I want a toy robot puppy for our drawing range, for children from about five. The child draws a thick black felt-tip line on paper, 4 to 5 mm wide, and the puppy follows it by itself at 80 mm/s or better. When it comes to a coloured patch, it lights up in that colour at the head, back and tail, and it barks at each change. It should look like a puppy from all sides, with floppy ears and a tail, and not like a car with a dog's head.

It goes in a gift box that is 95 x 70 x 85 mm inside, and with batteries it must stay under 80 g. Please use the LR44 button cells that we already buy for other toys (11.6 mm across, 5.4 thick), 6 V in all. Keep the draw to 0.6 W, and give me half an hour of play from a set. IEC 62115 applies: the cells may be reached only with a tool, and no small fastener may come loose when they're changed. Nothing else should open in a child's hands. Children will lean on it, so count on 100 N pressing on the head or back. They will tug with 50 N at anything they can grip, such as ears, tail or chin. They will also shove it along the table while it's switched off, and that mustn't wreck the drive.

We plan 200,000 a year. To sell it at 15 euros, parts and assembly together have to stay under 4 euros. How it's made, and by whom, is up to you.

## Design

## What the sheet of paper and the child ask

The puppy needs little force to move itself. At 65 g it weighs 0.64 N. The child sets the heavy loads: 100 N from a leaning hand, 50 N of pull, and a shove against a drive that is switched off. The button cells set the other limit, because they have about 20 ohm inside. At 4 euros each piece should come finished from a mould, a header or a press, and the line sensors have to be the only feedback.

## Three points on the paper

A steered front axle needs a linkage and an actuator that knows its angle. Two driven rear wheels steer by stopping one of them, so I use those, 35.2 mm apart.

Four wheels on the paper would then scrub. The front carries about 0.33 N. At a friction of 0.3 its sideways drag is 0.1 N, about 36 mm ahead of the axle. The driven tyre would have to push with 0.10 N and can grip with 0.15 x 0.7 = 0.11 N, which leaves no margin. A 3 mm steel ball under the chest, 35.3 mm ahead of the axle, drags about 0.1 of its load and asks only 0.04 N of the tyre. The front wheels stay, but clear the paper by 0.5 mm and catch the toy when it tips.

## A stopped wheel has to stay stopped

The stopped wheel is the pivot of each turn. A spur train of 50 to 1 takes three stages and lets the wheel creep. A single-start worm on 25 teeth, then 12 teeth on 24, gives 50 to 1 in two stages. The worm's lead angle is atan(0.94 / (π x 3.3)) = 5.2°, so it locks at a friction above 0.09. Greased acetal on nylon should give more, but not by much; if samples creep, a thicker worm must lower the angle.

At 6,000 rpm the 16 mm tyre turns at 120 rpm: 2 x π x 16 = 100 mm/s. The ball's drag needs 0.04 N x 8 mm = 0.3 mN m at the wheel, plus some scrub at the pivot. A motor gives 0.15 mN m at stall on sagging cells. If the gears pass a third, the wheel gets 0.15 x 50 / 3 = 2.5 mN m at peak; I rate it at 1.

## When it is shoved or leant on

A locked worm would break teeth. With 10 N pressing on one wheel, the tyre brings 10 x 0.7 x 8 = 56 N mm to the axle gear. That is about 107 MPa in a tooth of module 0.3 and 1.8 mm contact width. So each hub turns on an acetal clutch whose two arms click round a ten-sided recess, at an estimated 14 N mm. The tooth then sees 27 MPa.

The axle overhangs the chassis by 5.1 mm to the tyre's middle. With 100 N on one wheel, a 2 mm section sees 510 / 0.785 = 650 MPa; 1.5 mm would see 1,540. I use 2 mm steel hardened to 35 HRC, which yields near 950 MPa, and keep it 2 mm thick to its inner end. It is bent most at the middle of its outer bearing, with 100 x 6.2 / 0.785 = 790 MPa. Drawn down to 1.5 inside the case it would take a set, as the inner bearing's 100 x 6.2 / 10.5 = 59 N would bend it there with 59 x 8.8 / 0.33 = 1,570 MPa. A straight axle has no step for its gear to stop on, so a stop in the press tool sets the gear's outer face 10 mm from the axle's inner end. Under the head the ball pushes on an acetal cap. A 1 mm rim, heat-staked over the cap, takes 100 / (π x 3.5 x 1) = 9 MPa in shear.

## Six volts from small cells

Four cells in series give 6 V. A 10 ohm motor at stall would pull them down to 6 x 10 / 30 = 2 V. A 60 ohm winding leaves 4.5 V, so I have coreless 6 x 12 mm motors wound to order. The logic has its own 3.3 V regulator and store, and eases the motors when their rail sags.

## Cells in the chest, weight in the rump

The belly pan is 54.5 mm long. The gear case takes 24 of it and the main board 28, so no floor is left for cells. They go into the chest as two stacks of two, with a speaker behind them. That puts them 8 mm ahead of the ball, where they lift the rear tyres: I estimate that only a third of the weight would stay on these. A steel slug of 9 x 20 mm, 10 g, lies 9.4 mm behind the axle and raises the share to (55/3 + 10 x 44.7/35.3) / 65 = 48%. The mass limit leaves room for it.

## Eyes under the chest

Two infrared pairs sit 8.8 mm apart and 36 mm ahead of the axle. Their windows begin about 2.7 mm from the middle, just outside the 2.5 mm half-width of the widest line. A colour sensor lies 15 mm further back, beside the line. A black ABS hood keeps room light off, and its inner partitions end 6 mm above the paper, so each sensor sees the patch that its own lamps light. Simple LEDs and phototransistors serve the cost aim better than a colour-sensor chip.

## A shell that closes from the sides

A shell split into top and bottom would be undercut at the neck. Left and right halves of white ABS draw sideways, with 1.3 mm walls and 1° of draft. The glowing crown and back are separate pieces of light-diffusing ABS. A two-shot mould would cost more, and a milky shell would need painting. Eyes on these covers sit round two screws and two pins of the seam, so they need no screws of their own. Three screws close the body, and visor and legs are cemented over them.

Each ear has a keyed 7.4 mm spigot and three ribs. The tail is one piece with the back cover, which is 2.4 mm thick around it. The cell door hooks over a bead at the mouth and has one M2 screw low on the chest. A tapped washer keeps the screw in the door, and it slides back 3.4 mm to clear its nut.

## How the pieces are made

At this volume all plastic pieces are injection moulded. Shell, legs, chassis and hubs are ABS; the tyres are TPE, stretched on. Worms, axle gears, clutches and front wheels are acetal, and the compound gears PA6, so that unlike plastics run together. Crown and back cover need slides in their moulds; the halves and legs don't. Axles, front pins and slug are cold headed. The cell contacts are stamped from 0.12 mm stainless spring strip, and the boards are reflow soldered, except for the switch and the wires. Motors, speaker, switch, ball, gear pin, screws and plugs are bought.

## Wires, assembly and service

Sixteen wires of 32 AWG end in five plugs on the main board, and none crosses a moving joint. The gear case is built upside down in its cover: motors, gear shaft and axles drop in from one side, and the chassis closes it with two screws. Wheels, hood and board follow. The left body half is then loaded with chassis, cell holder, lamps, slug and covers, and the right half closes it. Front wheels, cells and door come next, and visors, legs and ears last. After that only the cell door opens, so a failed drive can't be repaired.

## Check against the brief

- **Size:** met, about 85 x 60 x 73 mm in a box of 95 x 70 x 85 mm.
- **Looks:** the legs stand outside the wheels; to be judged on samples.
- **Mass:** met by estimate, 65 g of the 80 allowed.
- **Speed:** 100 mm/s by the gearing on the straight, where 80 is asked; to be tested on worn cells. With the inner wheel stopping, a bend of radius R is taken at 100 x R / (R + 17.6), which misses 80 mm/s below a radius of 70 mm. There the outer motor must get longer pulses, so that it runs faster.
- **Line, colour and bark:** to be tested, above all in daylight and for loudness.
- **Cells and power:** four LR44 in series give the 6 V; the draw is met by estimate. 6 V behind 20 ohm can't deliver more than 36 / 80 = 0.45 W, and the limit is 0.6.
- **Half an hour:** a run takes about 65 mA, so 33 mAh of a nominal 120. Small cells give less at that drain; to be tested. If they run out early, lamps and motors must take less current.
- **100 N:** not met, and the rest is to be tested. With all of it on one wheel the axle stays below its yield, but its outer ABS bearing sees about 36 MPa, close to the limit, the hub's bore is loaded near its edge, and the ball sinks about 100 / (π x 3 x 150) = 0.07 mm into its acetal cap. Bearing and hub need metal bushes, and the cap a steel face; none of these is drawn yet. A push on top of the head lands about 3 mm ahead of the ball, so the toy tips forward unless the hand steadies it. Before release the ball must move forward by more than these 3 mm, with a margin to be found by pressing on samples, and the front of chassis and hood must move out with it. The model doesn't have this change yet: its ball, chassis and hood are still in the old place.
- **50 N pull, and nothing else opening:** to be tested on the cemented ears, legs and visors, and on tail and door.
- **Shoving:** to be tested. Tolerances may spread the clutch from 7 to 30 N mm. At 30 the axle gear's tooth sees 107 x 30 / 56 = 57 MPa, close to acetal's yield, so the thickness and preload of the arms must be held closer.
- **Cell access:** to be tested to the standard. A screwdriver is needed, and the screw stays in the door.
- **4 euros:** not costed; quotes for the pieces and a timed assembly have to settle it before release. Moulded gears, covers without screws, simple sensors and the absence of encoders serve it; the special winding and the slug work against it.

design.py (build123d, millimetres) builds the pieces and their assembly, and ends with product, the parts list, where each made piece names the folder of its shop programs. Its other words: bodies: what moves as one, the first standing still; joins: how the copies of a body hold; joints: a tree, each at 0 in the pose drawn; stops: copies that meet at the end of a range; couples: gears, screws, belts and cables; rolls: how it runs on the floor; cables: drawn only; order: each copy with the way it comes from, and how far; show: about six seconds of the product at work; slack: loose by nature, but captive; along: threaded on before the wire is fixed; yearly: how many are made in a year; spec: the ratings, loads, sizes and flows of such a product; drives: what moves each axis; tolerances: datums, sizes and fits that matter, by piece. Part 1 of 2:

FILE: design.py
"""The nose points to -x, the left side is -y, the paper is z = 0."""
import math
from collections import namedtuple
from functools import cache

from build123d import *


# ---------------------------------------------------------------- sculpted forms
# A mass is a rounded body that stands half out of a side plane. at: its centre (x, z); size: its half sizes across, out of the
# plane and along its axis; full: 2 round to 4 boxy (section, ends); tilt: of its axis, from z toward x; bend: how far its ends
# swing across; taper: how it grows along its axis (across, out); blend: how widely it flows into the masses before it.
Mass = namedtuple("Mass", "at size full tilt bend taper blend", defaults=((2, 2), 0, 0, (0, 0), 1))
# A form is blended masses on the plane at y, lofted through (sections, points in each) about a spine that lies inside it.
Form = namedtuple("Form", "y spine stations masses")

FRONT_PAD_Y, REAR_PAD_Y, EAR_Y = -19.5, -21.5, -20
HEAD = Form(0, ((-33, 51), (-14, 51)), (45, 45), (
    Mass((-14.5, 56.5), (18.5, 16, 17), (2.1, 2)),  # skull
    Mass((-18.5, 47.5), (13.5, 14, 10), (2.1, 2.1), 15, blend=6),  # cheeks
    Mass((-29.5, 50.5), (11, 10.2, 13.3), (3, 3.1), 93, -1.5, (0.45, 0), 6),  # muzzle
    Mass((-16.5, 39.5), (12, 13, 13), (2.1, 2.2), -10, blend=6)))  # neck
TRUNK = Form(0, ((-17, 23), (29, 25)), (81, 45), (
    Mass((16.5, 26), (18.5, 16.5, 25.5), (2.4, 2.7), 84, 0, (0.05, 0.05)),  # back and rump
    Mass((10, 16), (9, 15, 29.5), (3.3, 4), 90, blend=6),  # belly
    Mass((-14, 23.5), (15.5, 17, 16.5), (2.3, 3.3), 20, 0, (0.15, -0.15), 7),  # chest
    Mass((-26.9, 23.6), (3.2, 6.4, 3.7), (2.5, 2.3), blend=2),  # bulge of the door
    Mass((-6, 24.5), (14.5, 23, 14), blend=3),  # shoulder
    Mass((23.5, 26), (16.5, 27, 17), blend=4)))  # haunch
FRONT_LEG = Form(FRONT_PAD_Y, ((-11, 6), (1, 23)), (41, 25), (
    Mass((-2.8, 15.1), (7, 6.5, 15.4), (2.5, 2.7), 22, -3.4, (-0.3, -0.2)),  # arm
    Mass((-12, 6.6), (5.2, 7.5, 7), (3.1, 2.6), 84, blend=3)))  # paw
SHOULDER_DISC = Form(FRONT_PAD_Y, ((-7, 24.6), (-5, 24.6)), (25, 25), (Mass((-6, 24.6), (7.4, 4.8, 7), (2.4, 2.2)),))
REAR_LEG = Form(REAR_PAD_Y, ((21, 9.5), (21, 25)), (55, 37), (
    Mass((22, 20), (7.5, 8, 15), (2.5, 2.4), -23, 2, (0.05, -0.25)),  # thigh
    Mass((24, 8.8), (6.4, 6.3, 10), (2.6, 2.6), 93, 0, (0.05, 0), 3)))  # paw
HIP_DISC = Form(REAR_PAD_Y, ((24, 27), (26, 27)), (25, 25), (Mass((25, 27), (8.2, 4.1, 8.2), (2.2, 2.1)),))
EAR = Form(EAR_Y, ((-11, 40), (-10, 59)), (35, 21), (Mass((-10.4, 49), (6.9, 5, 15.2), (2.7, 2.8), 3, -0.5, (-0.18, -0.1)),))
COLLAR_AT, COLLAR_TILT, COLLAR_HALF = (-15.5, 36.6), 13, (13.1, 13.5)
COLLAR_RINGS = ((-2.6, -0.3), (-1.5, 0.9), (0.2, 0.7), (1.4, 0.1), (2.1, -1.1))  # height on the collar, and how far it stands out there

# ---------------------------------------------------------------- outlines in side view: (x, z) or (x, z, corner radius)
CROWN_EDGE = ((-36, 66.8), (-22.6, 66.8, 3), (-18.8, 62, 3), (-19.8, 54.5, 7), (-14, 47.8, 7), (8, 51.5), (8, 78), (-36, 78))
BACK_EDGE = ((1.5, 44.5), (1.5, 37, 3), (7.5, 32.6, 4.5), (11, 35, 4), (15.5, 40.4, 8), (28.5, 40.8, 14), (45, 33), (45, 47.5), (6, 47.5))
VISOR_EDGE = ((-38, 65), (-24.3, 65, 1.5), (-20.3, 59.8, 0.6), (-24.7, 52.4, 1.5), (-31.9, 52.4, 1), (-33.8, 58.6, 3), (-38, 63.5))
FRONT_GROOVE = ((-14, 14.6), (-9.5, 13.6, 4), (-7.4, 5.9, 0.5), (-3.5, 6.6, 6), (5, 9.5))
REAR_GROOVE = ((11, 22.6), (20.5, 21.3, 11), (28.2, 10.2, 0.5), (37, 12))
EAR_GROOVE = ((-18, 57.9), (-13.8, 55.4, 0.5), (-13.8, 45.5, 3.3), (-6.8, 45.5, 3.3), (-7, 55.4, 0.5), (-2.8, 57.9))
TAIL_GROOVE = ((34, 56), (40, 54.6, 1.5), (39.8, 48.5, 1), (44, 46))
FRONT_TOE = ((-14.8, 11.9, 0.4), (-13, 7.5, 10), (-12.1, 3, 1), (-18, 2.8, 2), (-18.7, 8.6, 5))
REAR_TOE = ((15.9, 14, 0.6), (20, 12.8, 5), (24.8, 7.2, 1.5), (22, 4.6, 2.5), (15.8, 4.9, 2.5), (14.2, 9.5, 6))
SHOULDER_SLOT, HIP_SLOT, EAR_SLOT = ((-11.2, 26), (-8, 24.8)), ((29.8, 31.6), (27.5, 28.8)), ((-10.8, 62), (-10.6, 59))
NOSE = ((-2.1, 57.6), (-1.1, 55.4), (1.1, 55.4), (2.1, 57.6))  # in front view: (y, z)

# ---------------------------------------------------------------- shells
WALL, DRAFT, RIB_DRAFT, SHUT_OFF, RIB_T, SEAM, FIT, LEAD_IN = 1.3, 1, 0.6, 3, 1.1, 0.15, 0.1, 0.3
GROOVE_W, GROOVE_DEEP, SLOT_W, RELIEF = 0.8, 0.4, 1.5, 0.3
VISOR_SUNK, VISOR_T = 0.35, 1.05
VISOR_SEAT = VISOR_SUNK + VISOR_T + FIT / 2
WAIST_X, SKIRT_Z, ARCH_PLAY = 7, 10, 0.7
EAR_AT, EAR_BOSS_D, EAR_PEG_D, EAR_PEG_L, EAR_PEG_FLAT = (-10.8, 56.3), 10.4, 7.4, 4, 0.5
EAR_RIBS, EAR_RIB_T, EAR_RIB_Z = (-2.6, 0, 2.6), 1, (37, 55.5)
EAR_BOSS = ((EAR_BOSS_D / 2, EAR_Y), (5.9, -15.8), (8.4, -11.8))  # radius and y
TAIL_CENTRE, TAIL_BEND_R, TAIL_D, TAIL_SWEEP, TAIL_ROOT_R = (18.5, 55.8), 21, 7, (-50, 11), 2
# The covers' cores: the angles from z at which they draw, the crown's seen along its pull, and the pin in the tail
CROWN_PULL, BACK_PULL, CROWN_INNER_Y = 35, 14, 13.2
CROWN_ROOM = ((-30, 1), (-30, -CROWN_INNER_Y), (4.2, -CROWN_INNER_Y), (8.5, -11.9), (26, -3.8), (26, 1))
TAIL_CORE_FROM, TAIL_CORE_D, TAIL_CORE_L = (34.4, 37), 3.2, 24
# Round the tail, the back cover has a lip that lies under the body's edge, and a flange and two keels inside
LIP_X, LIP_HALF, LIP_LAP, LIP_DEEP, TAIL_KEEL_Y, TAIL_KEEL_FROM, TAIL_KEEL_L = 28, 11.5, 2, 2.4, 2.9, 10.5, 12
# Screws (tapping screws 1.7 x 6) and pins across the seam, and the legs' second pegs
BODY_SCREWS = HEAD_SCREW, SHOULDER_SCREW, HIP_SCREW = (-26.3, 59), (-4, 24.5), (24, 27)
NAPE_PIN, WITHERS_PIN = (-6.3, 45), (3.5, 31.5)
BODY_PINS = (-36.3, 53), NAPE_PIN, WITHERS_PIN
SHOULDER_PEG, HIP_PEG, PEG_D, PEG_L = (-9.5, 23.5), (19, 23.5), 2.5, 2.2
SCREW_D, SCREW_L, PILOT_D, CLEAR_D, BOSS_D, WELL_OD, SPIGOT_L, WEB_T = 1.7, 6, 1.35, 1.9, 3.6, 5.7, 0.8, 1.2
PIN_D, PIN_POST_D, PIN_SOCKET_D, LUG_T = 1.8, 2.6, 4.2, 1.2
EYE_RING, TAIL_EYE_RING, LUG_WEB_FROM, LUG_WEB_T, LUG_WEB_W = 1.3, 2.1, 1.7, 1.1, 12
SHOULDER_Y = LUG_T / 2 + FIT  # the posts stop short of the seam by this, with the covers' lugs between them
SCREW_SEAT_Y = SHOULDER_Y + SPIGOT_L + WEB_T

# ---------------------------------------------------------------- door: chin, throat and chest panel in one
DOOR_TOP, DOOR_BOTTOM, DOOR_Y, DOOR_WAIST = 47, 21, 8.1, 25.8
DOOR_EDGE = ((1, DOOR_TOP), (-7.3, DOOR_TOP, 1.5), (-7.5, 34, 20), (-DOOR_Y, 27.5, 20), (-DOOR_Y, DOOR_WAIST - 1), (1, DOOR_WAIST - 1))  # (y, z)
DOOR_SCREW_Z, DOOR_TAB_Z, DOOR_NOTCH_Z, DOOR_TAB_Y, DOOR_WELL_D = 17.8, 14.7, 13.3, 3.3, 4.3
DOOR_TAB_R, DOOR_NOTCH_R, SOUND_Z, SOUND_PITCH, SOUND_HOLE = 3.1, 2, 29.7, 3.6, (1.9, 1.4)
# It swings about the mouth, where its hook reaches over a bead of the body. Two deep webs bear on the holder, so the hook can't back off
DOOR_HINGE, DOOR_FRONT, DOOR_BEVEL, DOOR_DEPTH_X, DOOR_SEAT_X, DOOR_SWING = (-41.3, DOOR_TOP), -27.3, 28, -23.5, -25.5, 55
BEAD_R, HOOK_T, HOOK_WRAP, HOOK_FOOT, HOOK_Y, DOOR_WEB_Y, DOOR_WEB_Z = 2.3, 1.8, 66, 10, 4.5, 6.3, (24, 45.7)
# A rib bridges each sound hole, so that sound leaves sideways and no pin reaches a cell: the hole's floors (y, x) and their lean
SOUND_FLOORS, SOUND_LEAN, DOOR_RIB_X, DOOR_RIB_Z = ((0, -26.45), (-SOUND_PITCH, -26.15)), 12, -24.8, (25, 41)
# The captive screw slides on its waist until its tip is clear of the nut (heat-set insert M2 x 3), which lies behind a shoulder
DOOR_SCREW_D, DOOR_SCREW_L, DOOR_THREAD_L, DOOR_SCREW_WAIST, DOOR_CLEAR_D = 2, 8, 3, 1.45, 2.2
NUT_X, NUT_D, NUT_H, NUT_SHOULDER, NUT_BOSS, KEEPER_D, KEEPER_T = -21, 3, 3, 0.9, (6.6, 6), 4, 0.4

# ---------------------------------------------------------------- wheels
REAR_X, REAR_D, REAR_RIBS, FRONT_X, FRONT_D, FRONT_RIBS = 24, 16, 24, -12, 13, 60
WHEEL_Y, TYRE_W, FRONT_W = 15.3, 4.6, 3.4
# It stands on three points, the two tyres and a ball castor under the chest. The front wheels clear the paper, and catch it when it is leant on
FRONT_CLEAR, CASTOR_X, BALL_D = 0.5, -11.3, 3
AXLE_Z, FRONT_Z = REAR_D / 2, FRONT_D / 2 + FRONT_CLEAR
# Hubs, axles and pins
HUB_D, HUB_FLANGE_T, TYRE_STRETCH, FRONT_HUB_L, FRONT_BORE, STUB_D, END_PLAY, FRONT_PLAY = 12.2, 0.8, 0.5, 2.6, 1.7, 6, 0.15, 0.2
PIN_WIRE_D, PRESS, FRONT_PIN_L, PIN_HEAD_D, PIN_HEAD_H = 1.5, 0.02, 7.5, 2.8, 0.7
AXLE_D, AXLE_END_Y = 2, 19.8  # as thick to its inner end, or a leaning child would bend it in the case; a stop in the press tool places the gear
AXLE_BORE, PRESS_BORE = AXLE_D + FIT, PIN_WIRE_D - PRESS
STUB_Y, FRONT_PIN_Y = WHEEL_Y - FRONT_PLAY, WHEEL_Y + FRONT_HUB_L + FRONT_PLAY
STUB_HOLE_L = STUB_Y - FRONT_PIN_Y + FRONT_PIN_L  # the pin bottoms in its hole
# The worms lock, so each hub turns on a clutch, whose two arms click round its ten-sided bore at about 14 N mm when the toy is pushed
CLUTCH_D, CLUTCH_HEAD_D, CLUTCH_Z, ARM_R, ARM_T, PIP_R, CLUTCH_PRELOAD = 3.8, 4.7, 2.7, 4.1, 0.9, 0.7, 0.14
HUB_FLATS, HUB_CORNER_R, HUB_WEB_T = 10, 5, 1.1

# ---------------------------------------------------------------- drive: a worm on 25 teeth, then 12 on 24, 50 to 1 in all
MODULE, AXLE_TEETH, PINION_TEETH, WORM_WHEEL_TEETH, PINION_SHIFT, BACKLASH = 0.3, 24, 12, 25, 0.3, 0.04
WORM_D, WORM_L, WORM_BORE, WORM_WHEEL_W, AXLE_GEAR_Y, GEAR_HUB_D, AXLE_HUB_D, MESH_PLAY = 3.3, 5, 0.75, 2, (8.2, 10), 3.2, 3.5, 0.02
WORM_BORE_TOL = 0.03  # only its grip holds the worm on the motor's smooth shaft, so its bore is gauged
WORM_BACKLASH = 0.03  # the thread is thinned as well, for the straight teeth that it crosses
GEAR_PIN_D, GEAR_PIN_L = 1.2, 22  # ISO 2338
GATE_SUNK = 0.6
MOTOR_D, MOTOR_L, MOTOR_X, MOTOR_Y, SHAFT_D, SHAFT_L = 6, 12, 22.2, 5.1, 0.8, 4.5  # coreless motor 0612
GEAR_X = REAR_X - MODULE * (AXLE_TEETH + PINION_TEETH) / 2 - MESH_PLAY
MOTOR_Z = AXLE_Z + (MODULE * WORM_WHEEL_TEETH + WORM_D) / 2 + MESH_PLAY
WORM_X = GEAR_X - 2 * math.pi * MODULE
MOTOR_SEAT_D, FOAM_X, FOAM = 6.05, 29.6, (4, 4, 1.5)  # the foam pad over each motor is squeezed by a third
# Head and cells lie ahead of the castor: a steel slug in the rump raises the tyres' share of the weight from a third to a half
WEIGHT_AT, WEIGHT_D, WEIGHT_L, WEIGHT_CHAMFER, WEIGHT_SOCKET_Y = (33.4, 24.6), 9, 20, 0.8, 6.5

# ---------------------------------------------------------------- chassis
TRAY_Y, TRAY_FRONT, TRAY_REAR, TRAY_Z = 12.5, -17, 37.5, 2.7
TRAY_PLAN = ((TRAY_FRONT, -TRAY_Y, 3), (30, -TRAY_Y, 4), (TRAY_REAR, -8.6, 2.5), (TRAY_REAR, 8.6, 2.5), (30, TRAY_Y, 4), (TRAY_FRONT, TRAY_Y, 3))
KEEL_W, KEEL_L, KEEL_TOP, FEELER = 5, 2, 7, (-15.6, 2.4, 1.6)  # feeler: x, diameter, height over the paper
# Walls, gear case and the body's pegs
TRAY_TOP, TRAY_WALL, FLOOR_T, TRAY_PEGS, TRAY_PEG_D = 17, 1.2, 1, ((-4, 13.2), (9.5, 13.2)), 3.6
CASE_X, CASE_TOP, CASE_ROOF_T, MIDDLE_Y, BEARING_Y = 13.1, 18.5, 1.1, 1.7, 10.3
CASE_SCREWS, SADDLES_X = ((14.2, 0), (30, 0)), (26.6, 32.7)
LEADS_Y, LEADS_W, LEADS_Z, FENCE_L, FENCE_H = 9.5, 1.3, 16.3, 7, 2.4  # the motors' leads run forward under the cover's roof
MIDDLE_X, MIDDLE_L = (CASE_SCREWS[0][0] + CASE_SCREWS[1][0]) / 2, CASE_SCREWS[1][0] - CASE_SCREWS[0][0]
FLOOR_Z, CASE_SEAT_Z, COLLAR_W = TRAY_Z + FLOOR_T, AXLE_Z - SPIGOT_L - WEB_T, 2 * MOTOR_Y + MOTOR_D + 1.9

# ---------------------------------------------------------------- the sensors' hood and the castor
# Lamps and sensors (0603) look down from the board. Each has a cell (x, length); the wall between two cells ends at WINDOW_Z, and below it
# they share one window, so that the sensor sees the paper that its lamps light.
LINE_Y, LINE_W, LINE_EYE, LINE_LAMP, WINDOW_Z, HOOD_WALL = 4.4, 3.4, (-12, 2.4), (-8.5, 2.4), 6, 1.1
COLOUR_Y, COLOUR_W, COLOUR_EYE, COLOUR_LAMP, COLOUR_Z = -7.7, 4.2, (3.2, 2.8), (8.4, 5.4), 1.2
WINDOWS = (*((y, LINE_W, LINE_EYE, LINE_LAMP) for y in (-LINE_Y, LINE_Y)), (COLOUR_Y, COLOUR_W, COLOUR_EYE, COLOUR_LAMP))
LINE_PAD, LINE_PAD_Z = ((-10.2, 0), (10, 14.6)), 2.5  # centre and size
HOOD_PLAN = ((-15.6, -7.8, 1), (-4.8, -7.8, 0.5), (-4.8, -9.6, 1), (2, -9.6), (2, -3.8, 0.5), (-4.6, -3.8, 0.5), (-4.6, 7.8, 1), (-15.6, 7.8, 1))
CASTOR_BOSS_D, CASTOR_LIP, CASTOR_PLAY, CAP_D, CAP_NOSE_D, CAP_SEAT_Z = 5.2, (1.36, 0.7), 0.07, 3.5, 2.7, 4.4  # the lip: radius and z
STAKE_T, STAKE_BORE = 1, 2.2  # the ball pushes the cap away from its step, so the boss' rim is heat-staked over the cap

# ---------------------------------------------------------------- boards, switch (SS12D00), plugs (JST SH) and wires (32 AWG)
BOARD_Z, BOARD_T, BOARD_X, BOARD_Y, BOARD_R = 8.5, 1, (-15.5, 12.1), 11.1, 2
BOARD_SCREW, BOARD_PEGS, BOARD_PEG_D, LEAD_HOLE_D, WIRE_HOLE_D, WIRE_D = (-2.4, 0), ((-12, -9.2), (10.2, 9.2)), 1.4, 0.9, 0.6, 0.5
HOOD_TOP, BOARD_TOP, LEAD_PITCH = BOARD_Z - FIT, BOARD_Z + BOARD_T, 2.54
CAP_TOP = HOOD_TOP - STAKE_T
BOARD_HOLES = ((BOARD_SCREW, CLEAR_D), *((at, BOARD_PEG_D + FIT) for at in BOARD_PEGS))
SWITCH_AT, SWITCH_SIZE, SLIDER, SLIDER_Z, KNOB, KNOB_L, SWITCH_THROW = (4.2, 7.4), (8.6, 4, 3.7), (4.6, 2.8, 1.4), -2.5, 1.5, 3.2, 2
SWITCH_PINS = tuple((SWITCH_AT[0] + k * LEAD_PITCH, SWITCH_AT[1]) for k in (-1, 0, 1))
SH_PITCH, SOCKET_W, SOCKET_H, SOCKET_OFFSET, PLUG_W, PLUG_IN, MATED_H = 1, 2.9, 4.25, 0.5, 1.8, 3.2, 6.3
SUPPLY_WAYS, LAMP_WAYS, MOTOR_WAYS = 5, 4, 2
SUPPLY_SOCKET, LAMP_SOCKETS, MOTOR_SOCKETS = (-10.4, 7.7, 0), ((-10.4, 2.1, 0), (-10.4, -3.5, 0)), ((8.9, -7.4, 270), (8.9, 3.3, 270))  # x, y, angle
LAMP_Z, LAMP_X, LAMP_Y, LAMP_FINS_X, LAMP_GRIP, LAMP_FLARE, LAMP_TAB_Y = 49.5, (-24, -9), 5.4, (-22.6, -18.4), 2, 0.7, 7
# The back lamp's board is slipped over the cover's blade; it has one set of LEDs under the back, and one under the tail's bore.
BACK_LAMP_Z, BACK_LAMP_X, BACK_LAMP_SLOT, BACK_LEDS_X, BACK_LAMP_SEAT = 30.2, (9, 35.6), (25, 10.4, 1.5), (17.2, 32.9), 1.3
HEAD_PADS, BACK_PADS = ([(x, y) for y in (-3, -1, 1, 3)] for x in (LAMP_X[1] - 1.5, BACK_LAMP_X[0] + 1.5))  # the wires' holes

# ---------------------------------------------------------------- cells (IEC LR44), holder, contacts and speaker
CELL_D, CELL_H, POCKET_D, CELL_X, CELLS_Z = 11.6, 5.4, 11.9, -19.5, (26.8, 40)
HOLDER_FRONT, HOLDER_Y, HOLDER_WALL, HOLDER_PEGS, HOLDER_PEG_D = -22.8, 8.6, 1.25, ((-20, 23.5), (-20, 43.3)), 2.4
HOLDER_Z, HOLDER_BACK = sum(CELLS_Z) / 2, CELL_X + POCKET_D / 2 + HOLDER_WALL
ROOF_X, ROOF_W, SIGN, SIGN_Y, SIGN_DEEP, RIBBON_W, RIBBON_T, RIBBON_X = -35, 14, (2.4, 0.7), 3.9, 0.25, 4, 0.1, -32
LIP_Y, CONTACT_Y, STRIP_T, CONTACT_L, CONTACT_W = 5.55, 6.9, 0.12, 10, 7.4
PRELOAD, BARB_X, BARB_L, BARB_H = 0.9, 6.4, 1.2, 0.2  # each tongue presses with 1.7 N on cells of 5.4, and with 1 N on cells of 5.0
# A tongue springs forward from the back of its strip. Its crest lies on the cell's axis, and its tip falls away as a lead-in.
TONGUE_ROOT, TONGUE_W, TONGUE_CUT, TONGUE_R, TONGUE_RISE, TONGUE_FALL, TONGUE_TIP_L = 8.5, 3.4, 0.5, 0.6, 27, 40, 1.5
TAG_L, TAG_W, TAG_HOLE_D, BRIDGE_TONGUES = 3.6, 2, 0.8, tuple(z - HOLDER_Z for z in CELLS_Z)
SPEAKER_D, SPEAKER_RIM_T, SPEAKER_T, SPEAKER_GAP = 15, 2.2, 3.4, 0.6

SIDES, UP, DOWN, FORWARD, BACKWARD, LEFT, RIGHT = (-1, 1), (0, 0, 1), (0, 0, -1), (-1, 0, 0), (1, 0, 0), (0, -1, 0), (0, 1, 0)


# ---------------------------------------------------------------- modelling helpers
def level(form, depth, x, y, z):
    """Above 0 outside, and below 0 inside the form with all its masses made smaller by depth; y counts from the form's plane."""
    out = math.inf
    for m in form.masses:
        dx, dz, tilt = x - m.at[0], z - m.at[1], math.radians(m.tilt)
        along = dz * math.cos(tilt) + dx * math.sin(tilt)
        across = dx * math.cos(tilt) - dz * math.sin(tilt) - m.bend * (along / m.size[2]) ** 2
        wide, thick = (size * (1 + taper * math.tanh(along / m.size[2])) - depth for size, taper in zip(m.size, m.taper))
        n, e = m.full
        ratio = ((abs(across / wide) ** n + abs(y / thick) ** n) ** (e / n) + abs(along / (m.size[2] - depth)) ** e) ** (1 / e)
        own = math.hypot(dx, y, dz) * (1 - 1 / ratio)
        out = min(out, own) - max(m.blend - abs(out - own), 0) ** 3 / (6 * m.blend ** 2)
    return out - y * math.tan(math.radians(DRAFT))


def station(form, depth, u, v):
    """The point of the form's surface at u along it and v round it, both from -1 to 1; the border lies a little past the form's plane."""
    tail, head = (Vector(x, 0, z) for x, z in form.spine)
    along, start = (head - tail).normalized(), tail + (head - tail) * ((1 + u) / 2)
    u, v = u * math.sqrt(1 - v * v / 3), v * math.sqrt(1 - u * u / 3)
    turn, way = math.radians(100) * math.hypot(u, v), math.atan2(v, u)
    ray = (along * math.cos(way) + along.cross(Vector(0, 1, 0)) * math.sin(way)) * math.sin(turn) - Vector(0, math.cos(turn), 0)
    (x, y, z), (i, j, k), near, far = start, ray, 0, 32
    while far - near > 0.0001:
        r = (near + far) / 2
        near, far = (r, far) if level(form, depth, x + r * i, y + r * j, z + r * k) < 0 else (near, r)
    return x + r * i, form.y + y + r * j, z + r * k


@cache
def skin(form, depth=0):
    """The form's left half as a solid, with its surface so deep under the outside."""
    rows, columns = ([2 * k / (count - 1) - 1 for k in range(count)] for count in form.stations)
    sections = [Edge.make_spline([station(form, depth, u, v) for v in columns], parameters=columns) for u in rows]
    surface = Shell.make_loft([Wire([s]) for s in sections]).face()
    blank = Solid.make_box(200, 50, 200, Plane((-100, form.y - 50, -50)))
    return min(blank.split(surface, keep=Keep.ALL), key=lambda s: s.volume)


@cache
def outline(corners, grow=0):
    """A closed sketch through the corners; a third number rounds its corner."""
    with BuildSketch() as sketch:
        with BuildLine():
            FilletPolyline([c[:2] for c in corners], radius=[sum(c[2:]) for c in corners], close=True)
        make_face()
        if grow:
            offset(amount=grow, kind=Kind.INTERSECTION)
    face = sketch.face()
    return face if face.normal_at().Z > 0 else -face


def stroke(corners, width):
    """A line of that width through the corners, with round ends."""
    with BuildSketch() as sketch:
        if len(corners) == 2:
            middle = (Vector(corners[0]) + corners[1]) / 2
            SlotCenterPoint(middle, corners[1], width)
        else:
            with BuildLine() as line:
                FilletPolyline([c[:2] for c in corners], radius=[c[2] for c in corners[1:-1]])
            SlotArc(line.wire(), width)
    return sketch.face()


def across(sketch, y0=1, y1=-40):
    """A sketch in side view, extruded from y0 to y1."""
    return Solid.extrude(Plane.XZ.offset(-y0) * sketch, (0, y1 - y0, 0))


def window(corners, grow, draft):
    """An outline in side view, run out through the left half; it narrows by the draft."""
    with BuildPart() as part:
        extrude(Plane.XZ.offset(-1) * outline(corners, grow), amount=24, taper=draft)
    return part.solid()


def brick(x, y, z):
    """A box between two values on each axis."""
    return Solid.make_box(*(abs(b - a) for a, b in (x, y, z)), Plane((min(x), min(y), min(z))))


def rod(start, way, d, length, draft=0):
    """A round pin that is d across at its start, and narrows from there by the draft."""
    plane = Plane(start, z_dir=way)
    return Solid.make_cone(d / 2, d / 2 - length * math.tan(math.radians(draft)), length, plane) if draft else Solid.make_cylinder(d / 2, length, plane)


def post(at, d, y0, y1, draft=0):
    """A round pin across the body at (x, z)."""
    return rod((at[0], y0, at[1]), (0, y1 - y0, 0), d, abs(y1 - y0), draft)


def pointed(start, way, d, length, draft=0):
    """A rod with a lead-in at its end."""
    pin = rod(start, way, d, length, draft)
    return pin.chamfer(LEAD_IN, None, pin.faces().sort_by(Axis(start, way))[-1].edges())


def peg(at, d, y0, y1, draft=0):
    """A post with a lead-in at y1."""
    return pointed((at[0], y0, at[1]), (0, y1 - y0, 0), d, abs(y1 - y0), draft)


def mouth(start, way, d):
    """The lead-in of a hole that begins at start and runs that way."""
    return rod(start, way, d + 2 * LEAD_IN, LEAD_IN + FIT, 45)


def rib(plane, width, thick, height):
    """A rib with draft, whose free edge is centred on the plane's origin; it runs along the plane's normal to its root."""
    with BuildPart() as part:
        with BuildSketch(plane):
            Rectangle(width, thick)
        extrude(amount=height, taper=-RIB_DRAFT)
    return part.solid()


def leaning(at, angle):
    """The plane through (x, z) or (x, y, z) whose normal leans from z toward x."""
    x, *_, z = at
    return Plane((x, 0, z), x_dir=Vector(1, 0, 0).rotate(Axis.Y, angle), z_dir=Vector(0, 0, 1).rotate(Axis.Y, angle))


def mirrored(piece):
    """The right-hand piece to a left-hand one."""
    with BuildPart() as part:
        add(piece)
        mirror(about=Plane.XZ, mode=Mode.REPLACE)
    return part.part


# ---------------------------------------------------------------- body
@cache
def hull(depth):
    """Head and trunk on the left side, so deep under the outside, with flat pads for the legs."""
    with BuildPart() as part:
        add(skin(TRUNK, depth))
        add([brick((-20, WAIST_X - 1), (-40, FRONT_PAD_Y + depth), (0, 50)), brick((WAIST_X + 1, 45), (-40, REAR_PAD_Y + depth), (0, 50))], mode=Mode.SUBTRACT)
        add(skin(HEAD, depth))
    return part.solid()


@cache
def outside():
    """The left side as it looks: the hull with collar and nose."""
    with BuildPart() as collar:
        for height, stand in COLLAR_RINGS:
            with BuildSketch(leaning(COLLAR_AT, -COLLAR_TILT).offset(height)):
                Ellipse(COLLAR_HALF[1] + stand, COLLAR_HALF[0] + stand, rotation=90)
        loft()
        split(bisect_by=Plane.XZ)
    with BuildPart() as nose:
        extrude(Plane.YZ.offset(-45) * outline(NOSE), amount=8)
        add(skin(HEAD, -RELIEF), mode=Mode.INTERSECT)
    return hull(0).fuse(collar.part, nose.part)


def door_opening(grow=0, bottom=DOOR_NOTCH_Z, corner=DOOR_NOTCH_R):
    """The left half of the chest's opening. Its lower edges are bevelled, so that the door swings out about the mouth."""
    bevel = Vector(1, 0, 0).rotate(Axis.Y, -DOOR_BEVEL)
    panel = outline(((1, 40), (-DOOR_Y, 40), (-DOOR_Y, DOOR_BOTTOM, 2.5), (1, DOOR_BOTTOM)), grow)
    tab = outline(((1, DOOR_WAIST), (-DOOR_TAB_Y, DOOR_WAIST), (-DOOR_TAB_Y, bottom, corner), (1, bottom)), grow)
    with BuildPart() as part:
        add(Solid.extrude(Pos(bevel * -10) * (Plane.YZ.offset(DOOR_FRONT) * panel), bevel * 20))
        split(bisect_by=Plane.XY.offset(DOOR_WAIST), keep=Keep.BOTTOM)
        add([Solid.extrude(Plane.YZ.offset(-50) * shape, (30, 0, 0)) for shape in (outline(DOOR_EDGE, grow) - Pos(0, DOOR_WAIST - 5) * Face.make_rect(30, 10), tab)])
        add(brick((-50, DOOR_DEPTH_X + 3 * grow), (-10, 0.5), (0, 50)), mode=Mode.INTERSECT)
    return part.solid()


def belly_opening():
    """The room for the chassis, and the flat edge of the body round it."""
    with BuildPart() as part:
        extrude(outline(TRAY_PLAN, SEAM + 0.05), amount=CASE_TOP)
        add(brick((FRONT_X, 45), (-30, 30), (0, SKIRT_Z)))
    return part.solid()


def arches():
    return [post(at, d + 2 * ARCH_PLAY, 1.5 - TRAY_Y, -30, -DRAFT) for at, d in (((FRONT_X, FRONT_Z), FRONT_D), ((REAR_X, AXLE_Z), REAR_D))]


def cover_windows():
    return [window(edge, FIT, RIB_DRAFT) for edge in (CROWN_EDGE, BACK_EDGE)]


@cache
def body_half():
    """What the left and the right half share."""
    with BuildPart() as fittings:
        # The weight's socket is open toward the hip screw, and has a web as its stop.
        add(post(WEIGHT_AT, WEIGHT_D + 2 * FIT + 2 * RIB_T, -WEIGHT_SOCKET_Y, -25, -RIB_DRAFT))
        add(post(WEIGHT_AT, WEIGHT_D + 2 * FIT, -WEIGHT_SOCKET_Y, -25, RIB_DRAFT), mode=Mode.SUBTRACT)
        add(rib(Plane((WEIGHT_AT[0], -WEIGHT_L / 2 - END_PLAY, WEIGHT_AT[1]), x_dir=UP, z_dir=LEFT), WEIGHT_D + RIB_T, 0.95, 14))
        split(bisect_by=Plane((WEIGHT_AT[0] - 3.4, -WEIGHT_SOCKET_Y, 0), z_dir=Vector(BACKWARD).rotate(Axis.Z, -DRAFT)))
        add([post(at, WELL_OD, -SHOULDER_Y, -25, -DRAFT) for at in BODY_SCREWS])
        add([post(at, HOLDER_PEG_D + 2.3, -HOLDER_Y - FIT, -25, -DRAFT) for at in HOLDER_PEGS])
        add([post(at, HOLDER_PEG_D + 2.5 * FIT, -HOLDER_Y, -25, RIB_DRAFT) for at in HOLDER_PEGS], mode=Mode.SUBTRACT)
        add([mouth((x, -HOLDER_Y - FIT, z), LEFT, HOLDER_PEG_D + 2.5 * FIT) for x, z in HOLDER_PEGS], mode=Mode.SUBTRACT)
        add(post(DOOR_HINGE, 2 * BEAD_R, 0, -10, -RIB_DRAFT))  # the bead for the door's hook
        # A web under the hip screw bears on the gear cover, and two notched fins grip the lamp board.
        add(rib(Plane((HIP_SCREW[0], -8, CASE_TOP + 4), x_dir=(0, 0, 1), z_dir=(0, -1, 0)), 7.6, 0.9, 17))
        tip, notch = LAMP_GRIP + LAMP_FLARE - LAMP_Y, (BOARD_T + FIT) / 2
        add([rib(Plane((x, tip, LAMP_Z + BOARD_T / 2), x_dir=UP, z_dir=LEFT), 3.6, 1, 15) for x in LAMP_FINS_X])
        edge = ((-LAMP_Y - FIT, notch), (tip - LAMP_FLARE, notch), (tip + FIT, notch + LAMP_FLARE))
        flared = outline((*edge, *((y, -z) for y, z in reversed(edge))))
        extrude(Plane.YZ.offset(LAMP_X[0]) * Pos(0, LAMP_Z + BOARD_T / 2) * flared, amount=LAMP_X[1] - LAMP_X[0], mode=Mode.SUBTRACT)
    with BuildPart() as room:
        add(hull(WALL))
        add(window(VISOR_EDGE, 1, -RIB_DRAFT) - skin(HEAD, VISOR_SEAT + 1.1), mode=Mode.SUBTRACT)
        add(fittings.part, mode=Mode.SUBTRACT)
    with BuildPart() as part:
        add(outside())
        add(room.part, mode=Mode.SUBTRACT)
        add(window(VISOR_EDGE, 0, -RIB_DRAFT) - skin(HEAD, VISOR_SEAT), mode=Mode.SUBTRACT)
        add([*cover_windows(), door_opening(), belly_opening(), *arches()], mode=Mode.SUBTRACT)
        add([peg(at, TRAY_PEG_D, -25, TRAY_WALL + LEAD_IN - TRAY_Y) & hull(WALL / 2) for at in TRAY_PEGS])
        add([post(at, TRAY_PEG_D - 2, 0, -TRAY_Y - 0.5) for at in TRAY_PEGS], mode=Mode.SUBTRACT)
        add([post(at, PEG_D + FIT, y + WALL + 0.3, -25) for at, y in ((SHOULDER_PEG, FRONT_PAD_Y), (HIP_PEG, REAR_PAD_Y))], mode=Mode.SUBTRACT)
    return part.part


def make_body_left():
    with BuildPart() as part:
        add(body_half())
        # Spigots with pilot holes, cored from outside, and locating pins
        add(Compound([post(at, PIN_POST_D, -SHOULDER_Y, -25, -DRAFT) for at in BODY_PINS]) & hull(WALL / 2))
        add([peg(at, BOSS_D, -SHOULDER_Y, SHOULDER_Y + SPIGOT_L, DRAFT) for at in BODY_SCREWS] + [peg(at, PIN_D, -SHOULDER_Y, SHOULDER_Y + 1.5) for at in BODY_PINS])
        pilots = [post(at, PILOT_D + 0.1, SCREW_SEAT_Y, SCREW_SEAT_Y - SCREW_L - 0.8, 0.8) for at in BODY_SCREWS]
        add(pilots + [post(at, BOSS_D, SCREW_SEAT_Y - SCREW_L - 2, -25, -0.8) for at in BODY_SCREWS], mode=Mode.SUBTRACT)
    return part.part


def make_body_right():
    with BuildPart() as part:
        add(mirrored(body_half()))
        # Sockets, clearance holes and screw wells
        sockets = [post(at, PIN_SOCKET_D, -SHOULDER_Y, -25, -DRAFT) - post(at, PIN_D + 3 * FIT, 0, -25, 0.7) for at in BODY_PINS]
        add(mirrored(Compound(sockets) & hull(WALL / 2)))
        add([post(at, BOSS_D + FIT, 0, SHOULDER_Y + SPIGOT_L) for at in BODY_SCREWS], mode=Mode.SUBTRACT)
        add([mouth((x, SHOULDER_Y, z), RIGHT, d) for places, d in ((BODY_SCREWS, BOSS_D + FIT), (BODY_PINS, PIN_D + 3 * FIT)) for x, z in places], mode=Mode.SUBTRACT)
        add([post(at, CLEAR_D, 0, SCREW_SEAT_Y) for at in BODY_SCREWS] + [post(at, BOSS_D, SCREW_SEAT_Y, 25, -0.8) for at in BODY_SCREWS], mode=Mode.SUBTRACT)
    return part.part


@cache
def make_visor_left():
    with BuildPart() as part:
        add(skin(HEAD, VISOR_SUNK))
        add(across(outline(VISOR_EDGE, -FIT / 2)), mode=Mode.INTERSECT)
        add(skin(HEAD, VISOR_SUNK + VISOR_T), mode=Mode.SUBTRACT)
    return part.part


def make_visor_right():
    return mirrored(make_visor_left())


def lug(at, bore, ring, pull, form, web=True):
    """Half of an eye in the seam, on a blade that runs along the core's pull into a cover; a cross web takes side loads."""
    r, plane = bore / 2 + ring, leaning(at, pull)
    with BuildPart() as part:
        add(rib(plane, 2 * r, LUG_T, 22))
        if web:
            add(rib(plane.offset(bore / 2 + LUG_WEB_FROM), LUG_WEB_T, LUG_WEB_W, 20))
        add(post(at, 2 * r, LUG_T / 2, -LUG_T / 2))
        add(post(at, bore, 1, -1), mode=Mode.SUBTRACT)
        add(skin(form, WALL / 2), mode=Mode.INTERSECT)
    return part.part


def keyed(d, y0, y1, draft):
    """The ear's spigot, its bore or its socket: round, with one flat, and narrowing from y0 by the draft."""
    with BuildPart() as part:
        with BuildSketch(Plane.XZ.offset(-y0)), Locations(EAR_AT):
            Circle(d / 2)
            with Locations((0, d - EAR_PEG_FLAT)):
                Rectangle(d, d, mode=Mode.SUBTRACT)
        extrude(amount=y0 - y1, taper=draft)
    return part.solid()


def make_crown():
    with BuildPart() as room:  # flat at the sides, so that the core draws
        extrude(leaning(HEAD.masses[0].at, CROWN_PULL).offset(-12) * outline(CROWN_ROOM, 0.15), amount=32, taper=DRAFT)
        add(skin(HEAD, WALL), mode=Mode.INTERSECT)
    with BuildPart() as part:
        add(skin(HEAD))
        with BuildSketch(Plane((EAR_AT[0], 0, EAR_AT[1]))):  # the ear's boss flares into the head
            with BuildLine():
                flare = ThreePointArc(*EAR_BOSS)
                Polyline(flare @ 1, (0, EAR_BOSS[-1][1]), (0, EAR_Y), flare @ 0)
            make_face()
        revolve(axis=Axis((EAR_AT[0], 0, EAR_AT[1]), (0, 1, 0)))
        add(across(outline(CROWN_EDGE, -SEAM)), mode=Mode.INTERSECT)
        add(room.part, mode=Mode.SUBTRACT)
        add(keyed(EAR_PEG_D + 2 * FIT, EAR_Y, -CROWN_INNER_Y - WALL - 0.3, RIB_DRAFT), mode=Mode.SUBTRACT)  # the ear's socket
        add([lug(HEAD_SCREW, BOSS_D + 2 * FIT, EYE_RING, CROWN_PULL, HEAD), lug(NAPE_PIN, PIN_D + 2 * FIT, EYE_RING, CROWN_PULL, HEAD)])
        mirror(about=Plane.XZ)
    return part.part


def tail(d):
    """The left half of the tail: an arc of round section with a ball end."""
    bend = Axis((TAIL_CENTRE[0], 0, TAIL_CENTRE[1]), (0, -1, 0))
    root, tip = (leaning(bend.position + Vector(TAIL_BEND_R, 0, 0).rotate(Axis.Y, -angle), -angle) for angle in TAIL_SWEEP)
    with BuildPart() as part:
        for plane, axis, arc in ((root, bend, TAIL_SWEEP[1] - TAIL_SWEEP[0]), (tip, Axis(tip.origin, -tip.x_dir), 90)):
            with BuildSketch(plane):
                Circle(d / 2)
                split(bisect_by=Plane.XZ)
            revolve(axis=axis, revolution_arc=arc)
    return part.solid()


def back_lip():
    """The left half of the thicker wall round the tail, and of its lip, which lies under the body's edge."""
    with BuildPart() as part:
        add(skin(TRUNK, WALL + FIT) & across(outline(BACK_EDGE, LIP_LAP)))
        add(skin(TRUNK, WALL / 2) & across(outline(BACK_EDGE, -SEAM)))
        add(skin(TRUNK, LIP_DEEP), mode=Mode.SUBTRACT)
        add(brick((LIP_X, 45), (-LIP_HALF, 0), (0, 50)), mode=Mode.INTERSECT)
    return part.solid()


def make_back_cover():
    hip, eye, seat_z = leaning(HIP_SCREW, BACK_PULL), BOSS_D / 2 + FIT + TAIL_EYE_RING, BACK_LAMP_Z + BOARD_T
    with BuildPart() as ribs:
        add(rib(hip.offset(2), 2 * (eye + BACK_LAMP_SEAT), LUG_T, 20))  # the blade widens into the lamp board's seat
        add(rib(hip.offset(2), LUG_WEB_T, 2 * LAMP_Y, 20))
        split(bisect_by=Plane.XY.offset(seat_z))
        stay = hip.offset(TAIL_KEEL_FROM)
        add(rib(stay * Pos(eye + BACK_LAMP_SEAT - RIB_T / 2, 0), RIB_T, 2 * TAIL_KEEL_Y + RIB_T, 12))
        add(rib(stay * Pos(eye + BACK_LAMP_SEAT + TAIL_KEEL_L / 2 - RIB_T / 2, -TAIL_KEEL_Y), TAIL_KEEL_L, RIB_T, 12))
        add(across(outline(BACK_EDGE, -SEAM - FIT)) + skin(TRUNK, WALL + 2 * FIT), mode=Mode.INTERSECT)
        add(skin(TRUNK, WALL / 2), mode=Mode.INTERSECT)
    with BuildPart() as part:
        add(skin(TRUNK))
        add(across(outline(BACK_EDGE, -SEAM)), mode=Mode.INTERSECT)
        add(tail(TAIL_D))
        fillet(part.edges(Select.NEW).sort_by(Axis.Z)[-1], TAIL_ROOT_R)
        add(across(stroke(TAIL_GROOVE, GROOVE_W)) - tail(TAIL_D - 2 * GROOVE_DEEP), mode=Mode.SUBTRACT)
        add(skin(TRUNK, WALL), mode=Mode.SUBTRACT)
        add(back_lip())
        add(ribs.part)
        core = leaning(TAIL_CORE_FROM, BACK_PULL)
        add(rod(core.origin, core.z_dir, TAIL_CORE_D, TAIL_CORE_L, DRAFT), mode=Mode.SUBTRACT)
        add([lug(WITHERS_PIN, PIN_D + 2 * FIT, EYE_RING, BACK_PULL, TRUNK), lug(HIP_SCREW, BOSS_D + 2 * FIT, TAIL_EYE_RING, BACK_PULL, TRUNK, web=False)])
        mirror(about=Plane.XZ)
    return part.part


def sound_holes():
    """The middle and the left hole; each ends inside the rib behind it."""
    holes = []
    for y, floor in SOUND_FLOORS:
        with BuildPart() as hole:
            with BuildSketch(Plane.YZ.offset(DOOR_FRONT - 2)), Locations((y, SOUND_Z)):
                SlotOverall(*SOUND_HOLE, rotation=90)
            extrude(amount=5, taper=RIB_DRAFT)
            split(bisect_by=leaning((floor, SOUND_Z), 90 + SOUND_LEAN), keep=Keep.BOTTOM)
        holes.append(hole.solid())
    return holes


def door_hook():
    """The hook in side view: an arc about the mouth, on a foot in the chin."""
    at = lambda r, angle: Vector(DOOR_HINGE) + Vector(r, 0).rotate(Axis.Z, angle)
    inner, outer = BEAD_R + SEAM, BEAD_R + SEAM + HOOK_T
    seam = at(inner, -math.degrees(math.asin(SEAM / inner)))
    with BuildSketch() as sketch:
        with BuildLine():
            ThreePointArc(seam, at(inner, HOOK_WRAP / 2), at(inner, HOOK_WRAP))
            Line(at(inner, HOOK_WRAP), at(outer, HOOK_WRAP))
            ThreePointArc(at(outer, HOOK_WRAP), at(outer, HOOK_WRAP / 2), at(outer, 20))
            Polyline(at(outer, 20), at(HOOK_FOOT, -40), at(inner, -90), at(SEAM, -90), seam)
        make_face()
    return sketch.face()


def make_door():
    with BuildPart() as fittings:  # the ribs that keep the cells in, the webs, the screw's boss and the hook
        add([rib(Plane((DOOR_RIB_X, y, sum(DOOR_RIB_Z) / 2), x_dir=UP, z_dir=FORWARD), DOOR_RIB_Z[1] - DOOR_RIB_Z[0], RIB_T, 8) for y, floor in SOUND_FLOORS])
        add([post((CELL_X, z), CELL_D + 2 * FIT, 1, -10) for z in CELLS_Z], mode=Mode.SUBTRACT)
        add(rib(Plane((HOLDER_FRONT - FIT, -DOOR_WEB_Y, sum(DOOR_WEB_Z) / 2), x_dir=UP, z_dir=FORWARD), DOOR_WEB_Z[1] - DOOR_WEB_Z[0], RIB_T, 17))
        add([rod((DOOR_SEAT_X, 0, DOOR_SCREW_Z), FORWARD, DOOR_WELL_D + 1.6, 6), across(door_hook(), 1, -HOOK_Y)])
    with BuildPart() as part:
        add(outside())
        add(door_opening(-SEAM, DOOR_TAB_Z - SEAM, DOOR_TAB_R), mode=Mode.INTERSECT)
        add(hull(WALL), mode=Mode.SUBTRACT)
        add(fittings.part & hull(WALL / 2) & brick((-50, 0), (-10, 0), (0, 55)))
        add([rod((DOOR_SEAT_X - WEB_T, 0, DOOR_SCREW_Z), FORWARD, DOOR_WELL_D, 6), rod((DOOR_SEAT_X, 0, DOOR_SCREW_Z), FORWARD, DOOR_CLEAR_D, 2)], mode=Mode.SUBTRACT)
        add(sound_holes(), mode=Mode.SUBTRACT)
        mirror(about=Plane.XZ)
    return part.part


# ---------------------------------------------------------------- legs and ears
def leg(limb, disc, groove, slot, toe, screw, second):
    """A hollow left leg with its disc, panel groove, slot and toe pad."""
    with BuildPart() as room:
        add([skin(limb, WALL), skin(disc, WALL)])
        add([post(screw, BOSS_D + 0.2, limb.y + 1, limb.y - 10, -RIB_DRAFT), post(second, PEG_D + 0.3, limb.y + 1, limb.y - 10, -RIB_DRAFT)], mode=Mode.SUBTRACT)
    with BuildPart() as part:
        add(skin(limb))
        add(across(stroke(groove, GROOVE_W)) - skin(limb, GROOVE_DEEP), mode=Mode.SUBTRACT)
        add(across(outline(toe), limb.y - 1) & skin(limb, -RELIEF))
        add(skin(disc) - (across(stroke(slot, SLOT_W)) - skin(disc, GROOVE_DEEP)))
        add(room.part, mode=Mode.SUBTRACT)
        add([peg(screw, BOSS_D + 0.15, limb.y, limb.y + PEG_L, 3), peg(second, PEG_D, limb.y, limb.y + PEG_L, 3)])
        add(post(screw, 1.7, limb.y + PEG_L, limb.y - 2, 1), mode=Mode.SUBTRACT)
    return part.part


@cache
def make_front_leg_left():
    return leg(FRONT_LEG, SHOULDER_DISC, FRONT_GROOVE, SHOULDER_SLOT, FRONT_TOE, SHOULDER_SCREW, SHOULDER_PEG)


def make_front_leg_right():
    return mirrored(make_front_leg_left())

@cache
def make_rear_leg_left():
    return leg(REAR_LEG, HIP_DISC, REAR_GROOVE, HIP_SLOT, REAR_TOE, HIP_SCREW, HIP_PEG)


def make_rear_leg_right():
    return mirrored(make_rear_leg_left())


@cache
def make_ear_left():
    with BuildPart() as spigot:  # a tube, and three ribs down the ear
        add(keyed(EAR_PEG_D, EAR_Y + EAR_PEG_L, EAR_Y - 6, -RIB_DRAFT))
        chamfer(spigot.faces().sort_by(Axis.Y)[-1].edges(), LEAD_IN)
        add([rib(Plane((EAR_AT[0] + x, EAR_Y, sum(EAR_RIB_Z) / 2), x_dir=UP, z_dir=LEFT), EAR_RIB_Z[1] - EAR_RIB_Z[0], EAR_RIB_T, 6) for x in EAR_RIBS])
        add(keyed(EAR_PEG_D - 2 * RIB_T, EAR_Y + EAR_PEG_L, EAR_Y - 6, RIB_DRAFT), mode=Mode.SUBTRACT)
    with BuildPart() as part:
        add(skin(EAR))
        add((across(stroke(EAR_GROOVE, GROOVE_W)) + across(stroke(EAR_SLOT, SLOT_W - 0.3))) - skin(EAR, GROOVE_DEEP), mode=Mode.SUBTRACT)
        add(skin(EAR, WALL), mode=Mode.SUBTRACT)
        add(spigot.part & (skin(EAR, WALL / 2) + brick((-30, 10), (EAR_Y, 0), (40, 70))))
    return part.part


def make_ear_right():
    return mirrored(make_ear_left())


# ---------------------------------------------------------------- chassis, gear cover and hood
def walls(z0, z1, inset=0):
    """The chassis' plan from the axle's height z0 to z1: the outside, or the room so far inside it, each with its draft."""
    with BuildPart() as part:
        extrude(Pos(0, 0, z0) * outline(TRAY_PLAN, -inset), amount=z1 - z0, taper=RIB_DRAFT)
    return part.solid()


def seats():
    """Half of each bearing and of each motor's seat lies in the chassis, and half in the gear cover."""
    return [post((REAR_X, AXLE_Z), AXLE_BORE, -15, 15), post((GEAR_X, AXLE_Z), GEAR_PIN_D + 0.04, -GEAR_PIN_L / 2 - 0.2, GEAR_PIN_L / 2 + 0.2),
            *(rod((MOTOR_X - FIT, side * MOTOR_Y, MOTOR_Z), BACKWARD, MOTOR_SEAT_D, MOTOR_L + 2 * FIT) for side in SIDES)]


def bearing_walls(height):
    """The middle wall and the two side pads that carry the shafts, from the axle's height up or down."""
    way, middle = (0, 0, math.copysign(1, height)), (GEAR_X + REAR_X) / 2
    places = ((MIDDLE_X, 0, MIDDLE_L, 2 * MIDDLE_Y), *((middle, side * (BEARING_Y + 0.7), 9, 1.4) for side in SIDES))
    return [rib(Plane((x, y, AXLE_Z), x_dir=(1, 0, 0), z_dir=way), length, thick, abs(height)) for x, y, length, thick in places]


def middle_slot(way):
    """The middle wall is cored from outside, upward (1) or downward (-1), to a floor over the bearings."""
    floor = Plane((MIDDLE_X, 0, AXLE_Z + way * (AXLE_BORE / 2 + RIB_T)), x_dir=(1, 0, 0), z_dir=(0, 0, way))
    return rib(floor, MIDDLE_L - BOSS_D - 2 * TRAY_WALL, 2 * (MIDDLE_Y - RIB_T), 10)


def saddles(root, span):
    """Ribs from that height to the motors: a narrow one at the front of each, and half of a collar across both."""
    way = math.copysign(1, root - MOTOR_Z)
    places = ((SADDLES_X[1], 0, span, FIT / 2), *((SADDLES_X[0], side * MOTOR_Y, 4, 1.5) for side in SIDES))
    return [rib(Plane((x, y, MOTOR_Z + way * off), x_dir=(0, 1, 0), z_dir=(0, 0, way)), width, RIB_T, abs(root - MOTOR_Z) - off) for x, y, width, off in places]


def pad(at, size, z0, z1, grow=0, draft=0):
    """An upright block with round corners."""
    with BuildPart() as part:
        with BuildSketch(Plane.XY.offset(z0)), Locations(at):
            RectangleRounded(size[0] + 2 * grow, size[1] + 2 * grow, 1.2 + grow)
        extrude(amount=z1 - z0, taper=draft)
    return part.solid()


def sensor_window(y, width, eye, lamp, wall=0):
    """Centre and size of the window that a sensor and its lamps share, or of the wall round it."""
    front, rear = eye[0] - eye[1] / 2, lamp[0] + lamp[1] / 2
    return ((front + rear) / 2, y), (rear - front + 2 * wall, width + 2 * wall)


def make_chassis():
    deep = AXLE_Z - FLOOR_Z
    with BuildPart() as part:
        add(walls(AXLE_Z, TRAY_Z))
        fillet(part.faces().sort_by(Axis.Z)[0].edges(), 1.3)
        add(walls(AXLE_Z, FLOOR_Z, TRAY_WALL), mode=Mode.SUBTRACT)
        with BuildPart(mode=Mode.PRIVATE) as front:  # the front walls rise into the body
            add(walls(AXLE_Z, TRAY_TOP))
            extrude(Pos(0, 0, AXLE_Z) * outline(TRAY_PLAN, -TRAY_WALL), amount=TRAY_TOP, taper=-RIB_DRAFT, mode=Mode.SUBTRACT)
            split(bisect_by=Plane.YZ.offset(CASE_X - 2 * FIT), keep=Keep.BOTTOM)
        add(front.part)
        # Gear case: cross wall, bearing walls, motor saddles and screw wells
        add(rib(Plane((CASE_X + RIB_T / 2, 0, AXLE_Z), x_dir=(0, 1, 0), z_dir=DOWN), 2 * TRAY_Y - TRAY_WALL, RIB_T, deep))
        add(bearing_walls(-deep))
        add([*saddles(FLOOR_Z, COLLAR_W), rib(Plane((SADDLES_X[1], 0, AXLE_Z), x_dir=(0, 1, 0), z_dir=DOWN), COLLAR_W + 2.6, RIB_T + 0.2, deep)])
        add([rod((*at, AXLE_Z), DOWN, WELL_OD, deep, -RIB_DRAFT) for at in CASE_SCREWS])
        add([*seats(), middle_slot(-1)], mode=Mode.SUBTRACT)
        for at in CASE_SCREWS:
            add(mouth((*at, AXLE_Z), DOWN, BOSS_D + FIT), mode=Mode.SUBTRACT)
            add([rod((*at, AXLE_Z), DOWN, BOSS_D + FIT, SPIGOT_L), rod((*at, AXLE_Z), DOWN, CLEAR_D, 5), rod((*at, CASE_SEAT_Z), DOWN, BOSS_D, 5, -RIB_DRAFT)], mode=Mode.SUBTRACT)
        # Front stubs with their pin holes, and the holes for the body's pegs
        for side in SIDES:
            add(post((FRONT_X, FRONT_Z), STUB_D, side * STUB_Y, side * (TRAY_Y - 1), -DRAFT))
            add(rib(Plane((FRONT_X, side * (TRAY_Y - 2.2), BOARD_Z), z_dir=DOWN), 3.6, 2.6, BOARD_Z - FLOOR_Z))
            add(post((FRONT_X, FRONT_Z), PRESS_BORE, side * STUB_Y, side * (STUB_Y - STUB_HOLE_L)), mode=Mode.SUBTRACT)
            add(mouth((FRONT_X, side * STUB_Y, FRONT_Z), (0, -side, 0), PRESS_BORE), mode=Mode.SUBTRACT)
            add([post(at, TRAY_PEG_D + FIT, side * 15, side * 10) for at in TRAY_PEGS], mode=Mode.SUBTRACT)
        # Boss, posts and pegs of the main board
        add([rod((*at, BOARD_Z), DOWN, d, BOARD_Z - FLOOR_Z, -RIB_DRAFT) for at, d in ((BOARD_SCREW, BOSS_D), *((peg, 2.4) for peg in BOARD_PEGS))])
        add([pointed((*at, BOARD_Z), UP, BOARD_PEG_D, BOARD_T + 0.4, 3) for at in BOARD_PEGS])
        add(rod((*BOARD_SCREW, BOARD_Z), DOWN, PILOT_D, BOARD_Z), mode=Mode.SUBTRACT)
        # Openings for the hood and the switch
        add([pad(*box, 0, FLOOR_Z + 1, FIT) for box in (LINE_PAD, sensor_window(*WINDOWS[-1], HOOD_WALL))], mode=Mode.SUBTRACT)
        add(rib(Plane((TRAY_FRONT + 1, 0, LINE_PAD_Z)), 7, KEEL_W + 2 * FIT, TRAY_TOP), mode=Mode.SUBTRACT)
        add(pad(SWITCH_AT, (KNOB + SWITCH_THROW + 1.5, KNOB + 1.5), 0, FLOOR_Z + 1), mode=Mode.SUBTRACT)
    return part.part


def lead_slots():
    """The motors' leads are laid into these slots of the cover's front wall, which are open at the rim."""
    with BuildPart() as slots:
        with BuildSketch(Plane.XY.offset(LEADS_Z + WIRE_D)), Locations([(CASE_X + RIB_T / 2, side * LEADS_Y) for side in SIDES]):
            Rectangle(RIB_T + 1, LEADS_W)
        extrude(amount=-LEADS_Z, taper=-SHUT_OFF)
    return slots.solids()


def make_gear_cover():
    roof = CASE_TOP - CASE_ROOF_T
    with BuildPart() as room:
        add(walls(AXLE_Z, roof, TRAY_WALL))
        split(bisect_by=leaning((CASE_X + RIB_T, AXLE_Z), 90 + RIB_DRAFT))
    with BuildPart() as part:
        add(walls(AXLE_Z, CASE_TOP))
        split(bisect_by=leaning((CASE_X, AXLE_Z), 90 + RIB_DRAFT))
        fillet(part.faces().sort_by(Axis.Z)[-1].edges(), 1.3)
        add(room.part, mode=Mode.SUBTRACT)
        add(bearing_walls(roof - AXLE_Z))
        add([rod((*at, AXLE_Z), UP, BOSS_D, CASE_TOP - AXLE_Z - 1, -0.5) for at in CASE_SCREWS] + [pointed((*at, AXLE_Z), DOWN, BOSS_D, SPIGOT_L) for at in CASE_SCREWS])
        add(saddles(roof, COLLAR_W - 2.8))
        add(rib(Plane((SADDLES_X[1] - 1, 0, MOTOR_Z + FIT / 2)), 2, 2 * MIDDLE_Y - FIT, roof - MOTOR_Z - FIT / 2))  # joins the rear boss to the collar
        for side in SIDES:  # the stops at both ends of the motor, and the fence that keeps its leads off the worm
            add(rib(Plane((MOTOR_X - FIT - RIB_T / 2, side * MOTOR_Y, MOTOR_Z + 2.2)), RIB_T, 3, roof - MOTOR_Z - 2.2))
            add(brick((MOTOR_X + MOTOR_L + FIT, TRAY_REAR - 0.8), (side * (MOTOR_Y - 2.8), side * (MOTOR_Y - 1.6)), (MOTOR_Z + 0.5, roof)))
            add(rib(Plane((CASE_X + FENCE_L / 2 + 0.6, side * (LEADS_Y - (LEADS_W + RIB_T) / 2 - LEAD_IN), roof - FENCE_H)), FENCE_L, RIB_T, FENCE_H))
        add([*seats(), *lead_slots(), middle_slot(1), *(rod((*at, 0), UP, PILOT_D, roof - 1) for at in CASE_SCREWS)], mode=Mode.SUBTRACT)
    return part.part


def shaft_of_light(at, size, z):
    """A cell or a window of the hood, from the end of its middle wall up or down to z."""
    with BuildPart() as part:
        with BuildSketch(Plane.XY.offset(WINDOW_Z)), Locations(at):
            RectangleRounded(*size, 0.4)
        extrude(amount=z - WINDOW_Z, taper=-RIB_DRAFT)
    return part.solid()


def castor_bore():
    """The ball drops in from above, onto a lip that keeps it; the cap stops on the step."""
    r, (lip_r, lip_z) = BALL_D / 2 + CASTOR_PLAY, CASTOR_LIP
    return Pos(CASTOR_X, 0) * turned(((0, lip_z), (lip_r, lip_z), (r, lip_z + 0.45), (r + 0.03, CAP_SEAT_Z), (CAP_D / 2 - PRESS, CAP_SEAT_Z), (CAP_D / 2 - PRESS, HOOD_TOP), (0, HOOD_TOP)))
